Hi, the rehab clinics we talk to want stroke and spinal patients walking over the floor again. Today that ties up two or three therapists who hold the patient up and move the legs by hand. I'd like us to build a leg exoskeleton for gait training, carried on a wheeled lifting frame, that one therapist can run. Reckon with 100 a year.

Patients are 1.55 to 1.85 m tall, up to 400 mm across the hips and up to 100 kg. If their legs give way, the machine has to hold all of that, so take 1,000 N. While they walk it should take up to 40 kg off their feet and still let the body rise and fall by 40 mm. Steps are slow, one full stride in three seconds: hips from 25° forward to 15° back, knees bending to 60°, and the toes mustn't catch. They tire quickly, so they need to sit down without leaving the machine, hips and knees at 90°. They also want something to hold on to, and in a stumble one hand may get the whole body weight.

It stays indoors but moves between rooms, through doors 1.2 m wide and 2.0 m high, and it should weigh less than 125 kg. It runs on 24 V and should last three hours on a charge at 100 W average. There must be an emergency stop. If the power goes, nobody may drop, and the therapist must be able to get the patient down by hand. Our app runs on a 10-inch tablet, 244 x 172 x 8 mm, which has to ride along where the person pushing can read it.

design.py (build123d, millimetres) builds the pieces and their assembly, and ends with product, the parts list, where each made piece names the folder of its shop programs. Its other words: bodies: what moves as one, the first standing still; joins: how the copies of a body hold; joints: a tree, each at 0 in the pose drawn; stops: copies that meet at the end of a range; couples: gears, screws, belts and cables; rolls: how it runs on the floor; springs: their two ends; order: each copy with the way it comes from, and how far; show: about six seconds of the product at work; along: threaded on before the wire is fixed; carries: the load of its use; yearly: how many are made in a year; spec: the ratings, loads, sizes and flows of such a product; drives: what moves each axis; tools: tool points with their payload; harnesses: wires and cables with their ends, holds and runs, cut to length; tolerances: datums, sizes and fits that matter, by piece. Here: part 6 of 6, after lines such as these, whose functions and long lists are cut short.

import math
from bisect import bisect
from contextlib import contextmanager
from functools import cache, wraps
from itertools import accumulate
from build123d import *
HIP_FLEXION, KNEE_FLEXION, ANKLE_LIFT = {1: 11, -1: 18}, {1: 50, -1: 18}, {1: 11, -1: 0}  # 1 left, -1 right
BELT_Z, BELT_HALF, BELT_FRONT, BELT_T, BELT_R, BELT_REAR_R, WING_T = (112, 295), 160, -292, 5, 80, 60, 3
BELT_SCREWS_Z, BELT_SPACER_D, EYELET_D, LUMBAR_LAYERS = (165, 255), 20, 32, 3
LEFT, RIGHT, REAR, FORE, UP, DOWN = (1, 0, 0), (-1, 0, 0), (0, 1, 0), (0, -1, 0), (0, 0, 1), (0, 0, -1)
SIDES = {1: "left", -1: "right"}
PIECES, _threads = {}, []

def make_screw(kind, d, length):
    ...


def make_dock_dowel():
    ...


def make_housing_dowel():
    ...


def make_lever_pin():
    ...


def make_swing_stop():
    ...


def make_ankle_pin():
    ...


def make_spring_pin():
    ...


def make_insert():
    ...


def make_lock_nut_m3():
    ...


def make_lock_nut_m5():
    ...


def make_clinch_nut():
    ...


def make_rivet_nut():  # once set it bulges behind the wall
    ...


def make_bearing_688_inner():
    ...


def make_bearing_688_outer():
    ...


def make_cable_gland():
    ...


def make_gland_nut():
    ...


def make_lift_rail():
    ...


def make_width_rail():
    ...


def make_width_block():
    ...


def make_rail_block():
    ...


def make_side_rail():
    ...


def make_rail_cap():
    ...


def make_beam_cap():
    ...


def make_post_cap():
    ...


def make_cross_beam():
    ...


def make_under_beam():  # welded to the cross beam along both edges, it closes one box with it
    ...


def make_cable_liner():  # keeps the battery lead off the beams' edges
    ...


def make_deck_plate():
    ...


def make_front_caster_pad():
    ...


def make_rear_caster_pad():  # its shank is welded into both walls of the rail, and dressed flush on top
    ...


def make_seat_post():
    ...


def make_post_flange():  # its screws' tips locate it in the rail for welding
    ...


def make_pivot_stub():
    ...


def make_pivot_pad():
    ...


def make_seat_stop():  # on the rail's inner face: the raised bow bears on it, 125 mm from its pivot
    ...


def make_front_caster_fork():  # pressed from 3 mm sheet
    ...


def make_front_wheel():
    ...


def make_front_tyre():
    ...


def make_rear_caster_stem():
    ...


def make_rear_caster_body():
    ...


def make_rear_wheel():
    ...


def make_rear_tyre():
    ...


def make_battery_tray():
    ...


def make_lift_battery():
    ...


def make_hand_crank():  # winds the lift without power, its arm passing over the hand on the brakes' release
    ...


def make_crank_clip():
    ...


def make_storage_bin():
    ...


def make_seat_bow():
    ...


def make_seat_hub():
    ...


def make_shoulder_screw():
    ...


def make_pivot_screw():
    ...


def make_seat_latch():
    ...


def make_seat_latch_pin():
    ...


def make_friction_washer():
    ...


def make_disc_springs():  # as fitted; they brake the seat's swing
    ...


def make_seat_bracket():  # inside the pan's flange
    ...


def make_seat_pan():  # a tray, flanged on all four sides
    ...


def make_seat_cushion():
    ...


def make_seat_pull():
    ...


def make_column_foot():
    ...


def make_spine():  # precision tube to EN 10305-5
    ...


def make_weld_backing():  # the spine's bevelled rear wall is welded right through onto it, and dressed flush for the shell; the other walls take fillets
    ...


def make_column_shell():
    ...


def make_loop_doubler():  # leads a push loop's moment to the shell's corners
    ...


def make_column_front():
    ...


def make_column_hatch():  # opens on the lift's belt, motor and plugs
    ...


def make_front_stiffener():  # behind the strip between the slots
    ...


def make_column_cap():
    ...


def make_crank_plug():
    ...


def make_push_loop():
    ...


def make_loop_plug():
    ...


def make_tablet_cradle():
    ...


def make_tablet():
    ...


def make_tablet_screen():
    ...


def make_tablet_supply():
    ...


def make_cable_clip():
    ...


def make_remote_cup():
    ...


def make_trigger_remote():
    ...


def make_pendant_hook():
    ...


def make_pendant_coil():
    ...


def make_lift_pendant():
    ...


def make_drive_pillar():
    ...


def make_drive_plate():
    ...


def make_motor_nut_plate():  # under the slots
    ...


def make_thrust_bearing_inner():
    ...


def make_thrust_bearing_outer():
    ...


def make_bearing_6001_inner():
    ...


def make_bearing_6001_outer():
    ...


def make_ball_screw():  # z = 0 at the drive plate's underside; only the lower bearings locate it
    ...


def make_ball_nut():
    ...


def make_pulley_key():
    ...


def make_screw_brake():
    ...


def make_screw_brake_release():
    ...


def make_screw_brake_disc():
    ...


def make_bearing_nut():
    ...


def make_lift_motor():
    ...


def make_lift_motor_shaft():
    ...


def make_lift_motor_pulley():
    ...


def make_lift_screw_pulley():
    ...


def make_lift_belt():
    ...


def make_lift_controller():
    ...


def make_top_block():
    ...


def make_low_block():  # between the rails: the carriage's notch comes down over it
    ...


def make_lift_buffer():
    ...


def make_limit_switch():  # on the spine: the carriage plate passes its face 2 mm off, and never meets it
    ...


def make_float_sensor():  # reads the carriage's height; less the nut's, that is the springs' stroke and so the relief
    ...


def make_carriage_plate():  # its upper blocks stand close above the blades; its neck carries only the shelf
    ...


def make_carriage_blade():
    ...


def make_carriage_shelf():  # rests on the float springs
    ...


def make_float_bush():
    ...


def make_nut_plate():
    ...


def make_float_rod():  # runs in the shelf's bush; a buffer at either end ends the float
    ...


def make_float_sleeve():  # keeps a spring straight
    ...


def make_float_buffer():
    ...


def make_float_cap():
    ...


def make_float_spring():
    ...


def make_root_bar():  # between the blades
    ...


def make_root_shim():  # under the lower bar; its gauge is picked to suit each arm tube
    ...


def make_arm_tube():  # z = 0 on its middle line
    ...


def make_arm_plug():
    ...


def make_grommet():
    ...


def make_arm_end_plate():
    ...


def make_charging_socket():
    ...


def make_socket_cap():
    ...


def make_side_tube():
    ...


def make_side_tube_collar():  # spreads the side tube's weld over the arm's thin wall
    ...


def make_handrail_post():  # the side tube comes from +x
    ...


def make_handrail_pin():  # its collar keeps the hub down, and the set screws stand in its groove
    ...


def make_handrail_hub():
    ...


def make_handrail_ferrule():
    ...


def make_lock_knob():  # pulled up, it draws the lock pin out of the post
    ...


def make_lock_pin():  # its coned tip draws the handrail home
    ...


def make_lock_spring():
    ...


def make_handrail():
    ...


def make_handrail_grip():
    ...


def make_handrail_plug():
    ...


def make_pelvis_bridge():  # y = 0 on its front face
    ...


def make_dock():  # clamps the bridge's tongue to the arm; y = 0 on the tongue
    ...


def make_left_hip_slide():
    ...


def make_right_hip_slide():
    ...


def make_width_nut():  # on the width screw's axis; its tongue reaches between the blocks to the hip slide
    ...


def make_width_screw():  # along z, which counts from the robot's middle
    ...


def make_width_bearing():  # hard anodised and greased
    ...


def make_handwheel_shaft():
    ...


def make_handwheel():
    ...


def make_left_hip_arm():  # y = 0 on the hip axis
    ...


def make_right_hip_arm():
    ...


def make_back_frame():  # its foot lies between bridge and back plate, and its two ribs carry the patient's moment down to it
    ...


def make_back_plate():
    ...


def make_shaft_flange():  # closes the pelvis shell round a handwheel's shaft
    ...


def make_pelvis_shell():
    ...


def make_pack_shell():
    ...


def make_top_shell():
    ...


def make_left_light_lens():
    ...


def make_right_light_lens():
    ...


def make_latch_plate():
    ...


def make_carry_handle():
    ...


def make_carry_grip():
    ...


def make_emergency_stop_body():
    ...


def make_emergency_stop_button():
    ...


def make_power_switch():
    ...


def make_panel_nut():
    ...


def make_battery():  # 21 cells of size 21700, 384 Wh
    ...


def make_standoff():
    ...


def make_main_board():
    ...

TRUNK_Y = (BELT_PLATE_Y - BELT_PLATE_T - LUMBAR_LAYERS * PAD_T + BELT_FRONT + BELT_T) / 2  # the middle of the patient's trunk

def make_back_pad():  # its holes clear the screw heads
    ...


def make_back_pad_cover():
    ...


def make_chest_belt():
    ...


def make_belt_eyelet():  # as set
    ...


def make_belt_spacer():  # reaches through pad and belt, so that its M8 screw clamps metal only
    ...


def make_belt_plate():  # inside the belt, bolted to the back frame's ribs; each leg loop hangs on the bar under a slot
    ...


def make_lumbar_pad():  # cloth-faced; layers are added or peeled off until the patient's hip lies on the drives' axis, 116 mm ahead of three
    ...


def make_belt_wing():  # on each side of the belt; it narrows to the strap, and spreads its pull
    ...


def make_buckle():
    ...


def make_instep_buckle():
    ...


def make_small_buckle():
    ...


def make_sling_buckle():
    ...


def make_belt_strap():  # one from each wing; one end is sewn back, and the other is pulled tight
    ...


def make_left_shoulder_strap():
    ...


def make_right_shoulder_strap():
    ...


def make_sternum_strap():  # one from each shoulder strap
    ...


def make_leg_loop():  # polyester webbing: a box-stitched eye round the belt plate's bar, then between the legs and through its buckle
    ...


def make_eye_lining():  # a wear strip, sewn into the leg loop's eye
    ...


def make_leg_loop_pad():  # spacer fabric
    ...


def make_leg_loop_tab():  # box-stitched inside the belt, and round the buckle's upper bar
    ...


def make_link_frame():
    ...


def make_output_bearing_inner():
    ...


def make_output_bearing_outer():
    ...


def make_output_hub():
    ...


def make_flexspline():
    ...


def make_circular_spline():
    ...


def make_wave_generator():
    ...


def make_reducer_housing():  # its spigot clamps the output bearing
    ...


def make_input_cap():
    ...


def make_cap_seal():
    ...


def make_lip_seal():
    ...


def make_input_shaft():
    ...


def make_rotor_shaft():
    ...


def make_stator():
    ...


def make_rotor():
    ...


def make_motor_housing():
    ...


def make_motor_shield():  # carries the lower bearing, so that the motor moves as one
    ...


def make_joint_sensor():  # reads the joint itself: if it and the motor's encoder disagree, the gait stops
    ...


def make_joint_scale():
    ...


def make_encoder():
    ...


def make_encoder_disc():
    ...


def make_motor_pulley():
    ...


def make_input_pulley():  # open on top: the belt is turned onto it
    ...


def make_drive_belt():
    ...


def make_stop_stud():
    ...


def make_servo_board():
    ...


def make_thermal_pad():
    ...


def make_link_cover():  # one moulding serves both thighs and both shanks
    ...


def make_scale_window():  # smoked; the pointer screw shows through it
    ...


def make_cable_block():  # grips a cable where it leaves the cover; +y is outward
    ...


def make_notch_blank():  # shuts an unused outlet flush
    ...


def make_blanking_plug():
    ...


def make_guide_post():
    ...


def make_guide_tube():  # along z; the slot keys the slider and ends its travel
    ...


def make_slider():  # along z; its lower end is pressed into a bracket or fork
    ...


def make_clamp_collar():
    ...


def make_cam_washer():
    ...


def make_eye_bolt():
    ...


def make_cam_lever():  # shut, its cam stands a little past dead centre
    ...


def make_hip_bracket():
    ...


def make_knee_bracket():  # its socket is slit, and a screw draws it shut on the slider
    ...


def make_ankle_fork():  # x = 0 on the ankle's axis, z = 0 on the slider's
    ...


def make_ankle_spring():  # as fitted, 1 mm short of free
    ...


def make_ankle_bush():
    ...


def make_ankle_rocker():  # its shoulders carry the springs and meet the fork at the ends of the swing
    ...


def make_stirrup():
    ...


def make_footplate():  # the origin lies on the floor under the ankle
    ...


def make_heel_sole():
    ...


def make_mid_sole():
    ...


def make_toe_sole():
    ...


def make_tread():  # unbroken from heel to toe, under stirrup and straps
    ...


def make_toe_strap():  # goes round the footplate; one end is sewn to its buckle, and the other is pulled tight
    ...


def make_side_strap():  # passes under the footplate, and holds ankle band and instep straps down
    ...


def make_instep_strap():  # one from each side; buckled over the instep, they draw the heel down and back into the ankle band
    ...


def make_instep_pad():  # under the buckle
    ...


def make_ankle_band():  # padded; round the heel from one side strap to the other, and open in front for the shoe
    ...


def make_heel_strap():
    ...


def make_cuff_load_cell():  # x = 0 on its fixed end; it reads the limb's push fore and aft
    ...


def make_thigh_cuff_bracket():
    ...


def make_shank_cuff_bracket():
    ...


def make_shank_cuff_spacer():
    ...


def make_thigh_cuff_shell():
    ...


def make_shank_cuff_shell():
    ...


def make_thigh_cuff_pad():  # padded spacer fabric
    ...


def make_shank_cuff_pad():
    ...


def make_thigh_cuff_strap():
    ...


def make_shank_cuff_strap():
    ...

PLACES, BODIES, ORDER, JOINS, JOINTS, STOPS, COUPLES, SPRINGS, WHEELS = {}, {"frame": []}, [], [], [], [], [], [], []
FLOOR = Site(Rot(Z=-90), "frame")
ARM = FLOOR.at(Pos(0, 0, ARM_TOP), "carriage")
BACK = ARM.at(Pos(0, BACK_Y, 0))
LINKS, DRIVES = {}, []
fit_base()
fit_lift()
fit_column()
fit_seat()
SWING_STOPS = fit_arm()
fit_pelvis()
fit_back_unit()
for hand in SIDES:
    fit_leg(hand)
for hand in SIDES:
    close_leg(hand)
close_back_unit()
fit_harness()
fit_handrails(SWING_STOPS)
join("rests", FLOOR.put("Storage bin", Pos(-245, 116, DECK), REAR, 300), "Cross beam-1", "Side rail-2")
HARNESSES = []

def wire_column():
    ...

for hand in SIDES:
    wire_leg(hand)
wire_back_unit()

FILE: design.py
wire_column()


if __name__ == "__main__":
    assembly = Compound(children=[
        PLACES["Cross beam"][0] * make_cross_beam(),  # Cross beam-1
        PLACES["Deck plate"][0] * make_deck_plate(),  # Deck plate-1
        *[place * make_side_rail() for place in PLACES["Side rail"]],  # Side rail
        PLACES["Under beam"][0] * make_under_beam(),  # Under beam-1
        *[place * make_rail_cap() for place in PLACES["Rail cap"]],  # Rail cap
        *[place * make_beam_cap() for place in PLACES["Beam cap"]],  # Beam cap
        *[place * make_front_caster_pad() for place in PLACES["Front caster pad"]],  # Front caster pad
        *[place * make_rear_caster_pad() for place in PLACES["Rear caster pad"]],  # Rear caster pad
        *[place * make_post_flange() for place in PLACES["Post flange"]],  # Post flange
        *[place * make_screw("Cap", 8, 10) for place in PLACES["Cap screw M8x10"]],  # Cap screw M8x10
        *[place * make_seat_post() for place in PLACES["Seat post"]],  # Seat post
        *[place * make_post_cap() for place in PLACES["Post cap"]],  # Post cap
        *[place * make_pivot_stub() for place in PLACES["Pivot stub"]],  # Pivot stub
        *[place * make_pivot_pad() for place in PLACES["Pivot pad"]],  # Pivot pad
        *[place * make_seat_stop() for place in PLACES["Seat stop"]],  # Seat stop
        *[place * make_screw("Button", 3, 5) for place in PLACES["Button screw M3x5"]],  # Button screw M3x5
        *[place * make_screw("Set", 4, 4) for place in PLACES["Set screw M4x4"]],  # Set screw M4x4
        *[place * make_front_caster_fork() for place in PLACES["Front caster fork"]],  # Front caster fork
        *[place * make_front_wheel() for place in PLACES["Front wheel"]],  # Front wheel
        *[place * make_front_tyre() for place in PLACES["Front tyre"]],  # Front tyre
        *[place * make_screw("Button", 6, 12) for place in PLACES["Button screw M6x12"]],  # Button screw M6x12
        *[place * make_rear_wheel() for place in PLACES["Rear wheel"]],  # Rear wheel
        *[place * make_rear_tyre() for place in PLACES["Rear tyre"]],  # Rear tyre
        *[place * make_rear_caster_stem() for place in PLACES["Rear caster stem"]],  # Rear caster stem
        *[place * make_rear_caster_body() for place in PLACES["Rear caster body"]],  # Rear caster body
        PLACES["Cable liner"][0] * make_cable_liner(),  # Cable liner-1
        *[place * make_rivet_nut() for place in PLACES["Rivet nut"]],  # Rivet nut
        PLACES["Battery tray"][0] * make_battery_tray(),  # Battery tray-1
        PLACES["Lift battery"][0] * make_lift_battery(),  # Lift battery-1
        *[place * make_screw("Button", 5, 10) for place in PLACES["Button screw M5x10"]],  # Button screw M5x10
        *[place * make_power_switch() for place in PLACES["Power switch"]],  # Power switch
        *[place * make_panel_nut() for place in PLACES["Panel nut"]],  # Panel nut
        *[place * make_screw("Button", 4, 12) for place in PLACES["Button screw M4x12"]],  # Button screw M4x12
        *[place * make_crank_clip() for place in PLACES["Crank clip"]],  # Crank clip
        PLACES["Hand crank"][0] * make_hand_crank(),  # Hand crank-1
        PLACES["Column foot"][0] * make_column_foot(),  # Column foot-1
        PLACES["Weld backing"][0] * make_weld_backing(),  # Weld backing-1
        PLACES["Spine"][0] * make_spine(),  # Spine-1
        *[place * make_screw("Cap", 10, 30) for place in PLACES["Cap screw M10x30"]],  # Cap screw M10x30
        *[place * make_lift_rail() for place in PLACES["Lift rail"]],  # Lift rail
        *[place * make_screw("Cap", 5, 16) for place in PLACES["Cap screw M5x16"]],  # Cap screw M5x16
        *[place * make_limit_switch() for place in PLACES["Limit switch"]],  # Limit switch
        *[place * make_screw("Button", 3, 8) for place in PLACES["Button screw M3x8"]],  # Button screw M3x8
        PLACES["Low block"][0] * make_low_block(),  # Low block-1
        *[place * make_lift_buffer() for place in PLACES["Lift buffer"]],  # Lift buffer
        *[place * make_screw("Cap", 6, 55) for place in PLACES["Cap screw M6x55"]],  # Cap screw M6x55
        PLACES["Drive plate"][0] * make_drive_plate(),  # Drive plate-1
        *[place * make_thrust_bearing_inner() for place in PLACES["Thrust bearing inner"]],  # Thrust bearing inner
        *[place * make_thrust_bearing_outer() for place in PLACES["Thrust bearing outer"]],  # Thrust bearing outer
        PLACES["Ball screw"][0] * make_ball_screw(),  # Ball screw-1
        PLACES["Ball nut"][0] * make_ball_nut(),  # Ball nut-1
        PLACES["Bearing nut"][0] * make_bearing_nut(),  # Bearing nut-1
        PLACES["Lift motor"][0] * make_lift_motor(),  # Lift motor-1
        PLACES["Lift motor shaft"][0] * make_lift_motor_shaft(),  # Lift motor shaft-1
        PLACES["Motor nut plate"][0] * make_motor_nut_plate(),  # Motor nut plate-1
        *[place * make_screw("Cap", 5, 20) for place in PLACES["Cap screw M5x20"]],  # Cap screw M5x20
        PLACES["Lift motor pulley"][0] * make_lift_motor_pulley(),  # Lift motor pulley-1
        PLACES["Pulley key"][0] * make_pulley_key(),  # Pulley key-1
        PLACES["Lift screw pulley"][0] * make_lift_screw_pulley(),  # Lift screw pulley-1
        PLACES["Lift belt"][0] * make_lift_belt(),  # Lift belt-1
        *[place * make_drive_pillar() for place in PLACES["Drive pillar"]],  # Drive pillar
        *[place * make_screw("Cap", 6, 65) for place in PLACES["Cap screw M6x65"]],  # Cap screw M6x65
        PLACES["Lift controller"][0] * make_lift_controller(),  # Lift controller-1
        *[place * make_screw("Button", 4, 10) for place in PLACES["Button screw M4x10"]],  # Button screw M4x10
        PLACES["Carriage plate"][0] * make_carriage_plate(),  # Carriage plate-1
        *[place * make_carriage_blade() for place in PLACES["Carriage blade"]],  # Carriage blade
        PLACES["Carriage shelf"][0] * make_carriage_shelf(),  # Carriage shelf-1
        *[place * make_float_bush() for place in PLACES["Float bush"]],  # Float bush
        *[place * make_rail_block() for place in PLACES["Rail block"]],  # Rail block
        *[place * make_screw("Button", 5, 14) for place in PLACES["Button screw M5x14"]],  # Button screw M5x14
        PLACES["Nut plate"][0] * make_nut_plate(),  # Nut plate-1
        *[place * make_float_sleeve() for place in PLACES["Float sleeve"]],  # Float sleeve
        *[place * make_float_buffer() for place in PLACES["Float buffer"]],  # Float buffer
        *[place * make_float_spring() for place in PLACES["Float spring"]],  # Float spring
        *[place * make_float_rod() for place in PLACES["Float rod"]],  # Float rod
        *[place * make_float_cap() for place in PLACES["Float cap"]],  # Float cap
        *[place * make_screw("Cap", 6, 20) for place in PLACES["Cap screw M6x20"]],  # Cap screw M6x20
        PLACES["Top block"][0] * make_top_block(),  # Top block-1
        PLACES["Bearing 6001 inner"][0] * make_bearing_6001_inner(),  # Bearing 6001 inner-1
        PLACES["Bearing 6001 outer"][0] * make_bearing_6001_outer(),  # Bearing 6001 outer-1
        PLACES["Float sensor"][0] * make_float_sensor(),  # Float sensor-1
        PLACES["Screw brake"][0] * make_screw_brake(),  # Screw brake-1
        PLACES["Screw brake release"][0] * make_screw_brake_release(),  # Screw brake release-1
        *[place * make_screw_brake_disc() for place in PLACES["Screw brake disc"]],  # Screw brake disc
        *[place * make_screw("Cap", 4, 60) for place in PLACES["Cap screw M4x60"]],  # Cap screw M4x60
        PLACES["Column shell"][0] * make_column_shell(),  # Column shell-1
        *[place * make_loop_doubler() for place in PLACES["Loop doubler"]],  # Loop doubler
        *[place * make_clinch_nut() for place in PLACES["Clinch nut"]],  # Clinch nut
        *[place * make_push_loop() for place in PLACES["Push loop"]],  # Push loop
        *[place * make_loop_plug() for place in PLACES["Loop plug"]],  # Loop plug
        *[place * make_screw("Button", 8, 25) for place in PLACES["Button screw M8x25"]],  # Button screw M8x25
        *[place * make_cable_gland() for place in PLACES["Cable gland"]],  # Cable gland
        *[place * make_gland_nut() for place in PLACES["Gland nut"]],  # Gland nut
        PLACES["Column cap"][0] * make_column_cap(),  # Column cap-1
        *[place * make_crank_plug() for place in PLACES["Crank plug"]],  # Crank plug
        *[place * make_screw("Button", 5, 8) for place in PLACES["Button screw M5x8"]],  # Button screw M5x8
        PLACES["Tablet supply"][0] * make_tablet_supply(),  # Tablet supply-1
        PLACES["Tablet cradle"][0] * make_tablet_cradle(),  # Tablet cradle-1
        *[place * make_screw("Cap", 4, 12) for place in PLACES["Cap screw M4x12"]],  # Cap screw M4x12
        PLACES["Tablet"][0] * make_tablet(),  # Tablet-1
        PLACES["Tablet screen"][0] * make_tablet_screen(),  # Tablet screen-1
        *[place * make_cable_clip() for place in PLACES["Cable clip"]],  # Cable clip
        PLACES["Remote cup"][0] * make_remote_cup(),  # Remote cup-1
        PLACES["Trigger remote"][0] * make_trigger_remote(),  # Trigger remote-1
        PLACES["Pendant hook"][0] * make_pendant_hook(),  # Pendant hook-1
        PLACES["Lift pendant"][0] * make_lift_pendant(),  # Lift pendant-1
        PLACES["Pendant coil"][0] * make_pendant_coil(),  # Pendant coil-1
        PLACES["Column front"][0] * make_column_front(),  # Column front-1
        PLACES["Front stiffener"][0] * make_front_stiffener(),  # Front stiffener-1
        *[place * make_screw("Button", 3, 6) for place in PLACES["Button screw M3x6"]],  # Button screw M3x6
        *[place * make_screw("Button", 3, 10) for place in PLACES["Button screw M3x10"]],  # Button screw M3x10
        PLACES["Column hatch"][0] * make_column_hatch(),  # Column hatch-1
        *[place * make_friction_washer() for place in PLACES["Friction washer"]],  # Friction washer
        PLACES["Seat bow"][0] * make_seat_bow(),  # Seat bow-1
        *[place * make_seat_hub() for place in PLACES["Seat hub"]],  # Seat hub
        *[place * make_seat_bracket() for place in PLACES["Seat bracket"]],  # Seat bracket
        PLACES["Seat pan"][0] * make_seat_pan(),  # Seat pan-1
        *[place * make_screw("Button", 6, 10) for place in PLACES["Button screw M6x10"]],  # Button screw M6x10
        PLACES["Seat cushion"][0] * make_seat_cushion(),  # Seat cushion-1
        *[place * make_screw("Button", 4, 6) for place in PLACES["Button screw M4x6"]],  # Button screw M4x6
        *[place * make_seat_pull() for place in PLACES["Seat pull"]],  # Seat pull
        *[place * make_screw("Cap", 5, 12) for place in PLACES["Cap screw M5x12"]],  # Cap screw M5x12
        *[place * make_disc_springs() for place in PLACES["Disc springs"]],  # Disc springs
        *[place * make_pivot_screw() for place in PLACES["Pivot screw"]],  # Pivot screw
        *[place * make_shoulder_screw() for place in PLACES["Shoulder screw"]],  # Shoulder screw
        PLACES["Seat latch"][0] * make_seat_latch(),  # Seat latch-1
        PLACES["Seat latch pin"][0] * make_seat_latch_pin(),  # Seat latch pin-1
        *[place * make_root_bar() for place in PLACES["Root bar"]],  # Root bar
        PLACES["Root shim"][0] * make_root_shim(),  # Root shim-1
        *[place * make_screw("Cap", 8, 20) for place in PLACES["Cap screw M8x20"]],  # Cap screw M8x20
        PLACES["Arm tube"][0] * make_arm_tube(),  # Arm tube-1
        *[place * make_side_tube_collar() for place in PLACES["Side tube collar"]],  # Side tube collar
        *[place * make_side_tube() for place in PLACES["Side tube"]],  # Side tube
        *[place * make_handrail_post() for place in PLACES["Handrail post"]],  # Handrail post
        *[place * make_swing_stop() for place in PLACES["Swing stop"]],  # Swing stop
        PLACES["Arm end plate"][0] * make_arm_end_plate(),  # Arm end plate-1
        PLACES["Charging socket"][0] * make_charging_socket(),  # Charging socket-1
        *[place * make_lock_nut_m3() for place in PLACES["Lock nut M3"]],  # Lock nut M3
        PLACES["Socket cap"][0] * make_socket_cap(),  # Socket cap-1
        PLACES["Arm plug"][0] * make_arm_plug(),  # Arm plug-1
        PLACES["Grommet"][0] * make_grommet(),  # Grommet-1
        *[place * make_dock_dowel() for place in PLACES["Dock dowel"]],  # Dock dowel
        PLACES["Pelvis bridge"][0] * make_pelvis_bridge(),  # Pelvis bridge-1
        *[place * make_width_rail() for place in PLACES["Width rail"]],  # Width rail
        *[place * make_screw("Cap", 4, 20) for place in PLACES["Cap screw M4x20"]],  # Cap screw M4x20
        *[place * make_width_block() for place in PLACES["Width block"]],  # Width block
        PLACES["Left hip arm"][0] * make_left_hip_arm(),  # Left hip arm-1
        *[place * make_hip_bracket() for place in PLACES["Hip bracket"]],  # Hip bracket
        PLACES["Left hip slide"][0] * make_left_hip_slide(),  # Left hip slide-1
        *[place * make_screw("Cap", 4, 16) for place in PLACES["Cap screw M4x16"]],  # Cap screw M4x16
        *[place * make_width_nut() for place in PLACES["Width nut"]],  # Width nut
        *[place * make_width_screw() for place in PLACES["Width screw"]],  # Width screw
        *[place * make_width_bearing() for place in PLACES["Width bearing"]],  # Width bearing
        *[place * make_screw("Cap", 4, 30) for place in PLACES["Cap screw M4x30"]],  # Cap screw M4x30
        PLACES["Right hip arm"][0] * make_right_hip_arm(),  # Right hip arm-1
        PLACES["Right hip slide"][0] * make_right_hip_slide(),  # Right hip slide-1
        PLACES["Dock"][0] * make_dock(),  # Dock-1
        *[place * make_screw("Cap", 8, 30) for place in PLACES["Cap screw M8x30"]],  # Cap screw M8x30
        *[place * make_screw("Set", 5, 8) for place in PLACES["Set screw M5x8"]],  # Set screw M5x8
        PLACES["Back plate"][0] * make_back_plate(),  # Back plate-1
        PLACES["Back frame"][0] * make_back_frame(),  # Back frame-1
        *[place * make_screw("Countersunk", 6, 20) for place in PLACES["Countersunk screw M6x20"]],  # Countersunk screw M6x20
        *[place * make_carry_handle() for place in PLACES["Carry handle"]],  # Carry handle
        *[place * make_carry_grip() for place in PLACES["Carry grip"]],  # Carry grip
        *[place * make_screw("Button", 6, 20) for place in PLACES["Button screw M6x20"]],  # Button screw M6x20
        *[place * make_screw("Cap", 6, 35) for place in PLACES["Cap screw M6x35"]],  # Cap screw M6x35
        PLACES["Battery"][0] * make_battery(),  # Battery-1
        *[place * make_standoff() for place in PLACES["Standoff"]],  # Standoff
        PLACES["Main board"][0] * make_main_board(),  # Main board-1
        PLACES["Pelvis shell"][0] * make_pelvis_shell(),  # Pelvis shell-1
        *[place * make_insert() for place in PLACES["Insert"]],  # Insert
        *[place * make_screw("Button", 3, 12) for place in PLACES["Button screw M3x12"]],  # Button screw M3x12
        *[place * make_handwheel_shaft() for place in PLACES["Handwheel shaft"]],  # Handwheel shaft
        *[place * make_shaft_flange() for place in PLACES["Shaft flange"]],  # Shaft flange
        *[place * make_handwheel() for place in PLACES["Handwheel"]],  # Handwheel
        *[place * make_joint_scale() for place in PLACES["Joint scale"]],  # Joint scale
        *[place * make_link_frame() for place in PLACES["Link frame"]],  # Link frame
        *[place * make_output_bearing_inner() for place in PLACES["Output bearing inner"]],  # Output bearing inner
        *[place * make_output_bearing_outer() for place in PLACES["Output bearing outer"]],  # Output bearing outer
        *[place * make_output_hub() for place in PLACES["Output hub"]],  # Output hub
        *[place * make_reducer_housing() for place in PLACES["Reducer housing"]],  # Reducer housing
        *[place * make_housing_dowel() for place in PLACES["Housing dowel"]],  # Housing dowel
        *[place * make_joint_sensor() for place in PLACES["Joint sensor"]],  # Joint sensor
        *[place * make_flexspline() for place in PLACES["Flexspline"]],  # Flexspline
        *[place * make_circular_spline() for place in PLACES["Circular spline"]],  # Circular spline
        *[place * make_input_cap() for place in PLACES["Input cap"]],  # Input cap
        *[place * make_bearing_688_inner() for place in PLACES["Bearing 688 inner"]],  # Bearing 688 inner
        *[place * make_bearing_688_outer() for place in PLACES["Bearing 688 outer"]],  # Bearing 688 outer
        *[place * make_lip_seal() for place in PLACES["Lip seal"]],  # Lip seal
        *[place * make_input_shaft() for place in PLACES["Input shaft"]],  # Input shaft
        *[place * make_wave_generator() for place in PLACES["Wave generator"]],  # Wave generator
        *[place * make_screw("Set", 3, 5) for place in PLACES["Set screw M3x5"]],  # Set screw M3x5
        *[place * make_cap_seal() for place in PLACES["Cap seal"]],  # Cap seal
        *[place * make_screw("Cap", 3, 20) for place in PLACES["Cap screw M3x20"]],  # Cap screw M3x20
        *[place * make_motor_housing() for place in PLACES["Motor housing"]],  # Motor housing
        *[place * make_stator() for place in PLACES["Stator"]],  # Stator
        *[place * make_rotor_shaft() for place in PLACES["Rotor shaft"]],  # Rotor shaft
        *[place * make_rotor() for place in PLACES["Rotor"]],  # Rotor
        *[place * make_motor_shield() for place in PLACES["Motor shield"]],  # Motor shield
        *[place * make_screw("Cap", 3, 10) for place in PLACES["Cap screw M3x10"]],  # Cap screw M3x10
        *[place * make_encoder() for place in PLACES["Encoder"]],  # Encoder
        *[place * make_encoder_disc() for place in PLACES["Encoder disc"]],  # Encoder disc
        *[place * make_input_pulley() for place in PLACES["Input pulley"]],  # Input pulley
        *[place * make_motor_pulley() for place in PLACES["Motor pulley"]],  # Motor pulley
        *[place * make_drive_belt() for place in PLACES["Drive belt"]],  # Drive belt
        *[place * make_stop_stud() for place in PLACES["Stop stud"]],  # Stop stud
        *[place * make_thermal_pad() for place in PLACES["Thermal pad"]],  # Thermal pad
        *[place * make_servo_board() for place in PLACES["Servo board"]],  # Servo board
        *[place * make_guide_tube() for place in PLACES["Guide tube"]],  # Guide tube
        *[place * make_guide_post() for place in PLACES["Guide post"]],  # Guide post
        *[place * make_clamp_collar() for place in PLACES["Clamp collar"]],  # Clamp collar
        *[place * make_cam_washer() for place in PLACES["Cam washer"]],  # Cam washer
        *[place * make_cam_lever() for place in PLACES["Cam lever"]],  # Cam lever
        *[place * make_eye_bolt() for place in PLACES["Eye bolt"]],  # Eye bolt
        *[place * make_lever_pin() for place in PLACES["Lever pin"]],  # Lever pin
        *[place * make_lock_nut_m5() for place in PLACES["Lock nut M5"]],  # Lock nut M5
        *[place * make_cable_block() for place in PLACES["Cable block"]],  # Cable block
        *[place * make_screw("Cap", 3, 16) for place in PLACES["Cap screw M3x16"]],  # Cap screw M3x16
        *[place * make_blanking_plug() for place in PLACES["Blanking plug"]],  # Blanking plug
        *[place * make_notch_blank() for place in PLACES["Notch blank"]],  # Notch blank
        *[place * make_cuff_load_cell() for place in PLACES["Cuff load cell"]],  # Cuff load cell
        *[place * make_knee_bracket() for place in PLACES["Knee bracket"]],  # Knee bracket
        *[place * make_slider() for place in PLACES["Slider"]],  # Slider
        *[place * make_spring_pin() for place in PLACES["Spring pin"]],  # Spring pin
        *[place * make_screw("Cap", 6, 25) for place in PLACES["Cap screw M6x25"]],  # Cap screw M6x25
        *[place * make_screw("Cap", 4, 6) for place in PLACES["Cap screw M4x6"]],  # Cap screw M4x6
        *[place * make_ankle_fork() for place in PLACES["Ankle fork"]],  # Ankle fork
        *[place * make_screw("Set", 12, 10) for place in PLACES["Set screw M12x10"]],  # Set screw M12x10
        *[place * make_ankle_spring() for place in PLACES["Ankle spring"]],  # Ankle spring
        *[place * make_ankle_rocker() for place in PLACES["Ankle rocker"]],  # Ankle rocker
        *[place * make_ankle_bush() for place in PLACES["Ankle bush"]],  # Ankle bush
        *[place * make_stirrup() for place in PLACES["Stirrup"]],  # Stirrup
        *[place * make_footplate() for place in PLACES["Footplate"]],  # Footplate
        *[place * make_screw("Countersunk", 4, 12) for place in PLACES["Countersunk screw M4x12"]],  # Countersunk screw M4x12
        *[place * make_heel_sole() for place in PLACES["Heel sole"]],  # Heel sole
        *[place * make_mid_sole() for place in PLACES["Mid sole"]],  # Mid sole
        *[place * make_toe_sole() for place in PLACES["Toe sole"]],  # Toe sole
        *[place * make_toe_strap() for place in PLACES["Toe strap"]],  # Toe strap
        *[place * make_small_buckle() for place in PLACES["Small buckle"]],  # Small buckle
        *[place * make_side_strap() for place in PLACES["Side strap"]],  # Side strap
        *[place * make_tread() for place in PLACES["Tread"]],  # Tread
        *[place * make_heel_strap() for place in PLACES["Heel strap"]],  # Heel strap
        *[place * make_ankle_band() for place in PLACES["Ankle band"]],  # Ankle band
        *[place * make_instep_strap() for place in PLACES["Instep strap"]],  # Instep strap
        *[place * make_instep_buckle() for place in PLACES["Instep buckle"]],  # Instep buckle
        *[place * make_instep_pad() for place in PLACES["Instep pad"]],  # Instep pad
        *[place * make_ankle_pin() for place in PLACES["Ankle pin"]],  # Ankle pin
        *[place * make_link_cover() for place in PLACES["Link cover"]],  # Link cover
        *[place * make_scale_window() for place in PLACES["Scale window"]],  # Scale window
        *[place * make_thigh_cuff_bracket() for place in PLACES["Thigh cuff bracket"]],  # Thigh cuff bracket
        *[place * make_screw("Countersunk", 5, 16) for place in PLACES["Countersunk screw M5x16"]],  # Countersunk screw M5x16
        *[place * make_thigh_cuff_shell() for place in PLACES["Thigh cuff shell"]],  # Thigh cuff shell
        *[place * make_thigh_cuff_strap() for place in PLACES["Thigh cuff strap"]],  # Thigh cuff strap
        *[place * make_thigh_cuff_pad() for place in PLACES["Thigh cuff pad"]],  # Thigh cuff pad
        *[place * make_buckle() for place in PLACES["Buckle"]],  # Buckle
        *[place * make_shank_cuff_bracket() for place in PLACES["Shank cuff bracket"]],  # Shank cuff bracket
        *[place * make_shank_cuff_spacer() for place in PLACES["Shank cuff spacer"]],  # Shank cuff spacer
        *[place * make_shank_cuff_shell() for place in PLACES["Shank cuff shell"]],  # Shank cuff shell

        *[place * make_shank_cuff_strap() for place in PLACES["Shank cuff strap"]],  # Shank cuff strap
        *[place * make_screw("Countersunk", 4, 25) for place in PLACES["Countersunk screw M4x25"]],  # Countersunk screw M4x25
        *[place * make_shank_cuff_pad() for place in PLACES["Shank cuff pad"]],  # Shank cuff pad
        PLACES["Pack shell"][0] * make_pack_shell(),  # Pack shell-1
        PLACES["Left light lens"][0] * make_left_light_lens(),  # Left light lens-1
        PLACES["Right light lens"][0] * make_right_light_lens(),  # Right light lens-1
        PLACES["Top shell"][0] * make_top_shell(),  # Top shell-1
        PLACES["Emergency stop body"][0] * make_emergency_stop_body(),  # Emergency stop body-1
        PLACES["Emergency stop button"][0] * make_emergency_stop_button(),  # Emergency stop button-1
        PLACES["Latch plate"][0] * make_latch_plate(),  # Latch plate-1
        PLACES["Back pad"][0] * make_back_pad(),  # Back pad-1
        PLACES["Back pad cover"][0] * make_back_pad_cover(),  # Back pad cover-1
        PLACES["Chest belt"][0] * make_chest_belt(),  # Chest belt-1
        *[place * make_belt_eyelet() for place in PLACES["Belt eyelet"]],  # Belt eyelet
        *[place * make_belt_wing() for place in PLACES["Belt wing"]],  # Belt wing
        *[place * make_belt_strap() for place in PLACES["Belt strap"]],  # Belt strap
        PLACES["Belt plate"][0] * make_belt_plate(),  # Belt plate-1
        *[place * make_leg_loop() for place in PLACES["Leg loop"]],  # Leg loop
        *[place * make_eye_lining() for place in PLACES["Eye lining"]],  # Eye lining
        *[place * make_leg_loop_pad() for place in PLACES["Leg loop pad"]],  # Leg loop pad
        *[place * make_leg_loop_tab() for place in PLACES["Leg loop tab"]],  # Leg loop tab
        *[place * make_sling_buckle() for place in PLACES["Sling buckle"]],  # Sling buckle
        *[place * make_belt_spacer() for place in PLACES["Belt spacer"]],  # Belt spacer
        *[place * make_screw("Countersunk", 8, 60) for place in PLACES["Countersunk screw M8x60"]],  # Countersunk screw M8x60
        PLACES["Left shoulder strap"][0] * make_left_shoulder_strap(),  # Left shoulder strap-1
        PLACES["Right shoulder strap"][0] * make_right_shoulder_strap(),  # Right shoulder strap-1
        *[place * make_lumbar_pad() for place in PLACES["Lumbar pad"]],  # Lumbar pad
        *[place * make_sternum_strap() for place in PLACES["Sternum strap"]],  # Sternum strap
        *[place * make_lock_pin() for place in PLACES["Lock pin"]],  # Lock pin
        *[place * make_lock_spring() for place in PLACES["Lock spring"]],  # Lock spring
        *[place * make_handrail_hub() for place in PLACES["Handrail hub"]],  # Handrail hub
        *[place * make_handrail_ferrule() for place in PLACES["Handrail ferrule"]],  # Handrail ferrule
        *[place * make_handrail() for place in PLACES["Handrail"]],  # Handrail
        *[place * make_handrail_grip() for place in PLACES["Handrail grip"]],  # Handrail grip
        *[place * make_handrail_plug() for place in PLACES["Handrail plug"]],  # Handrail plug
        *[place * make_handrail_pin() for place in PLACES["Handrail pin"]],  # Handrail pin
        *[place * make_screw("Set", 8, 12) for place in PLACES["Set screw M8x12"]],  # Set screw M8x12
        *[place * make_lock_knob() for place in PLACES["Lock knob"]],  # Lock knob
        PLACES["Storage bin"][0] * make_storage_bin(),  # Storage bin-1
    ])


# ======================================================================== Product

GAIT = [(26, 4), (4, 8), (-14, 14), (14, 66)]  # hip and knee flexion at heel strike, mid stance, toe off and mid swing
STRIDE = 560


def posture(left, right, **more):
    angles = {}
    for s, (hip, knee) in zip(SIDES, (left, right)):
        angles.update({f"{SIDES[s]} hip": hip - HIP_FLEXION[s], f"{SIDES[s]} knee": knee - KNEE_FLEXION[s]})
    return {**angles, **more}


SHOW = [{"move": {"lift": 60}, "seconds": 0.9},
        *({"move": posture(GAIT[(k + 3) % 4], GAIT[(k + 1) % 4], roll=STRIDE * (k + 1) / 4), "seconds": 0.5, "steady": True} for k in range(8)),
        *({"move": posture(bent, bent, lift=lift), "seconds": 0.7, "steady": True} for bent, lift in (((35, 42), 0), ((64, 70), -165)))]

product = {
    "name": "Lower limb rehabilitation exoskeleton on a wheeled lifting frame",
    "yearly": 100,
    "pieces": PIECES,
    "bodies": BODIES,
    "joins": JOINS,
    "joints": JOINTS,
    "stops": STOPS,
    "couples": COUPLES,
    "springs": SPRINGS,
    "drives": DRIVES,
    "tools": [{"on": "Belt plate-1", "at": BACK.point(0, TRUNK_Y, BELT_Z[0]), "payload_kg": 100}],  # the patient
    "carries": [{"on": ["Belt plate-1"], "newtons": 1000}],
    "rolls": {"along": FLOOR.way(FORE), "wheels": WHEELS},
    "harnesses": HARNESSES,
    "order": ORDER,
    "show": SHOW,
    "tolerances": {"together": [["Pelvis bridge", "Arm end plate"], ["Reducer housing", "Link frame"]]},
    "spec": {"grams": 98000, "volts": 24, "watts": 100, "run_hours": 3,  # the mass and the mean power are estimates
             "loads": [{"on": "Belt plate-1", "newtons": 1000, "way": DOWN, "at": BACK.point(0, TRUNK_Y, BELT_SCREWS_Z[0])}]},
}
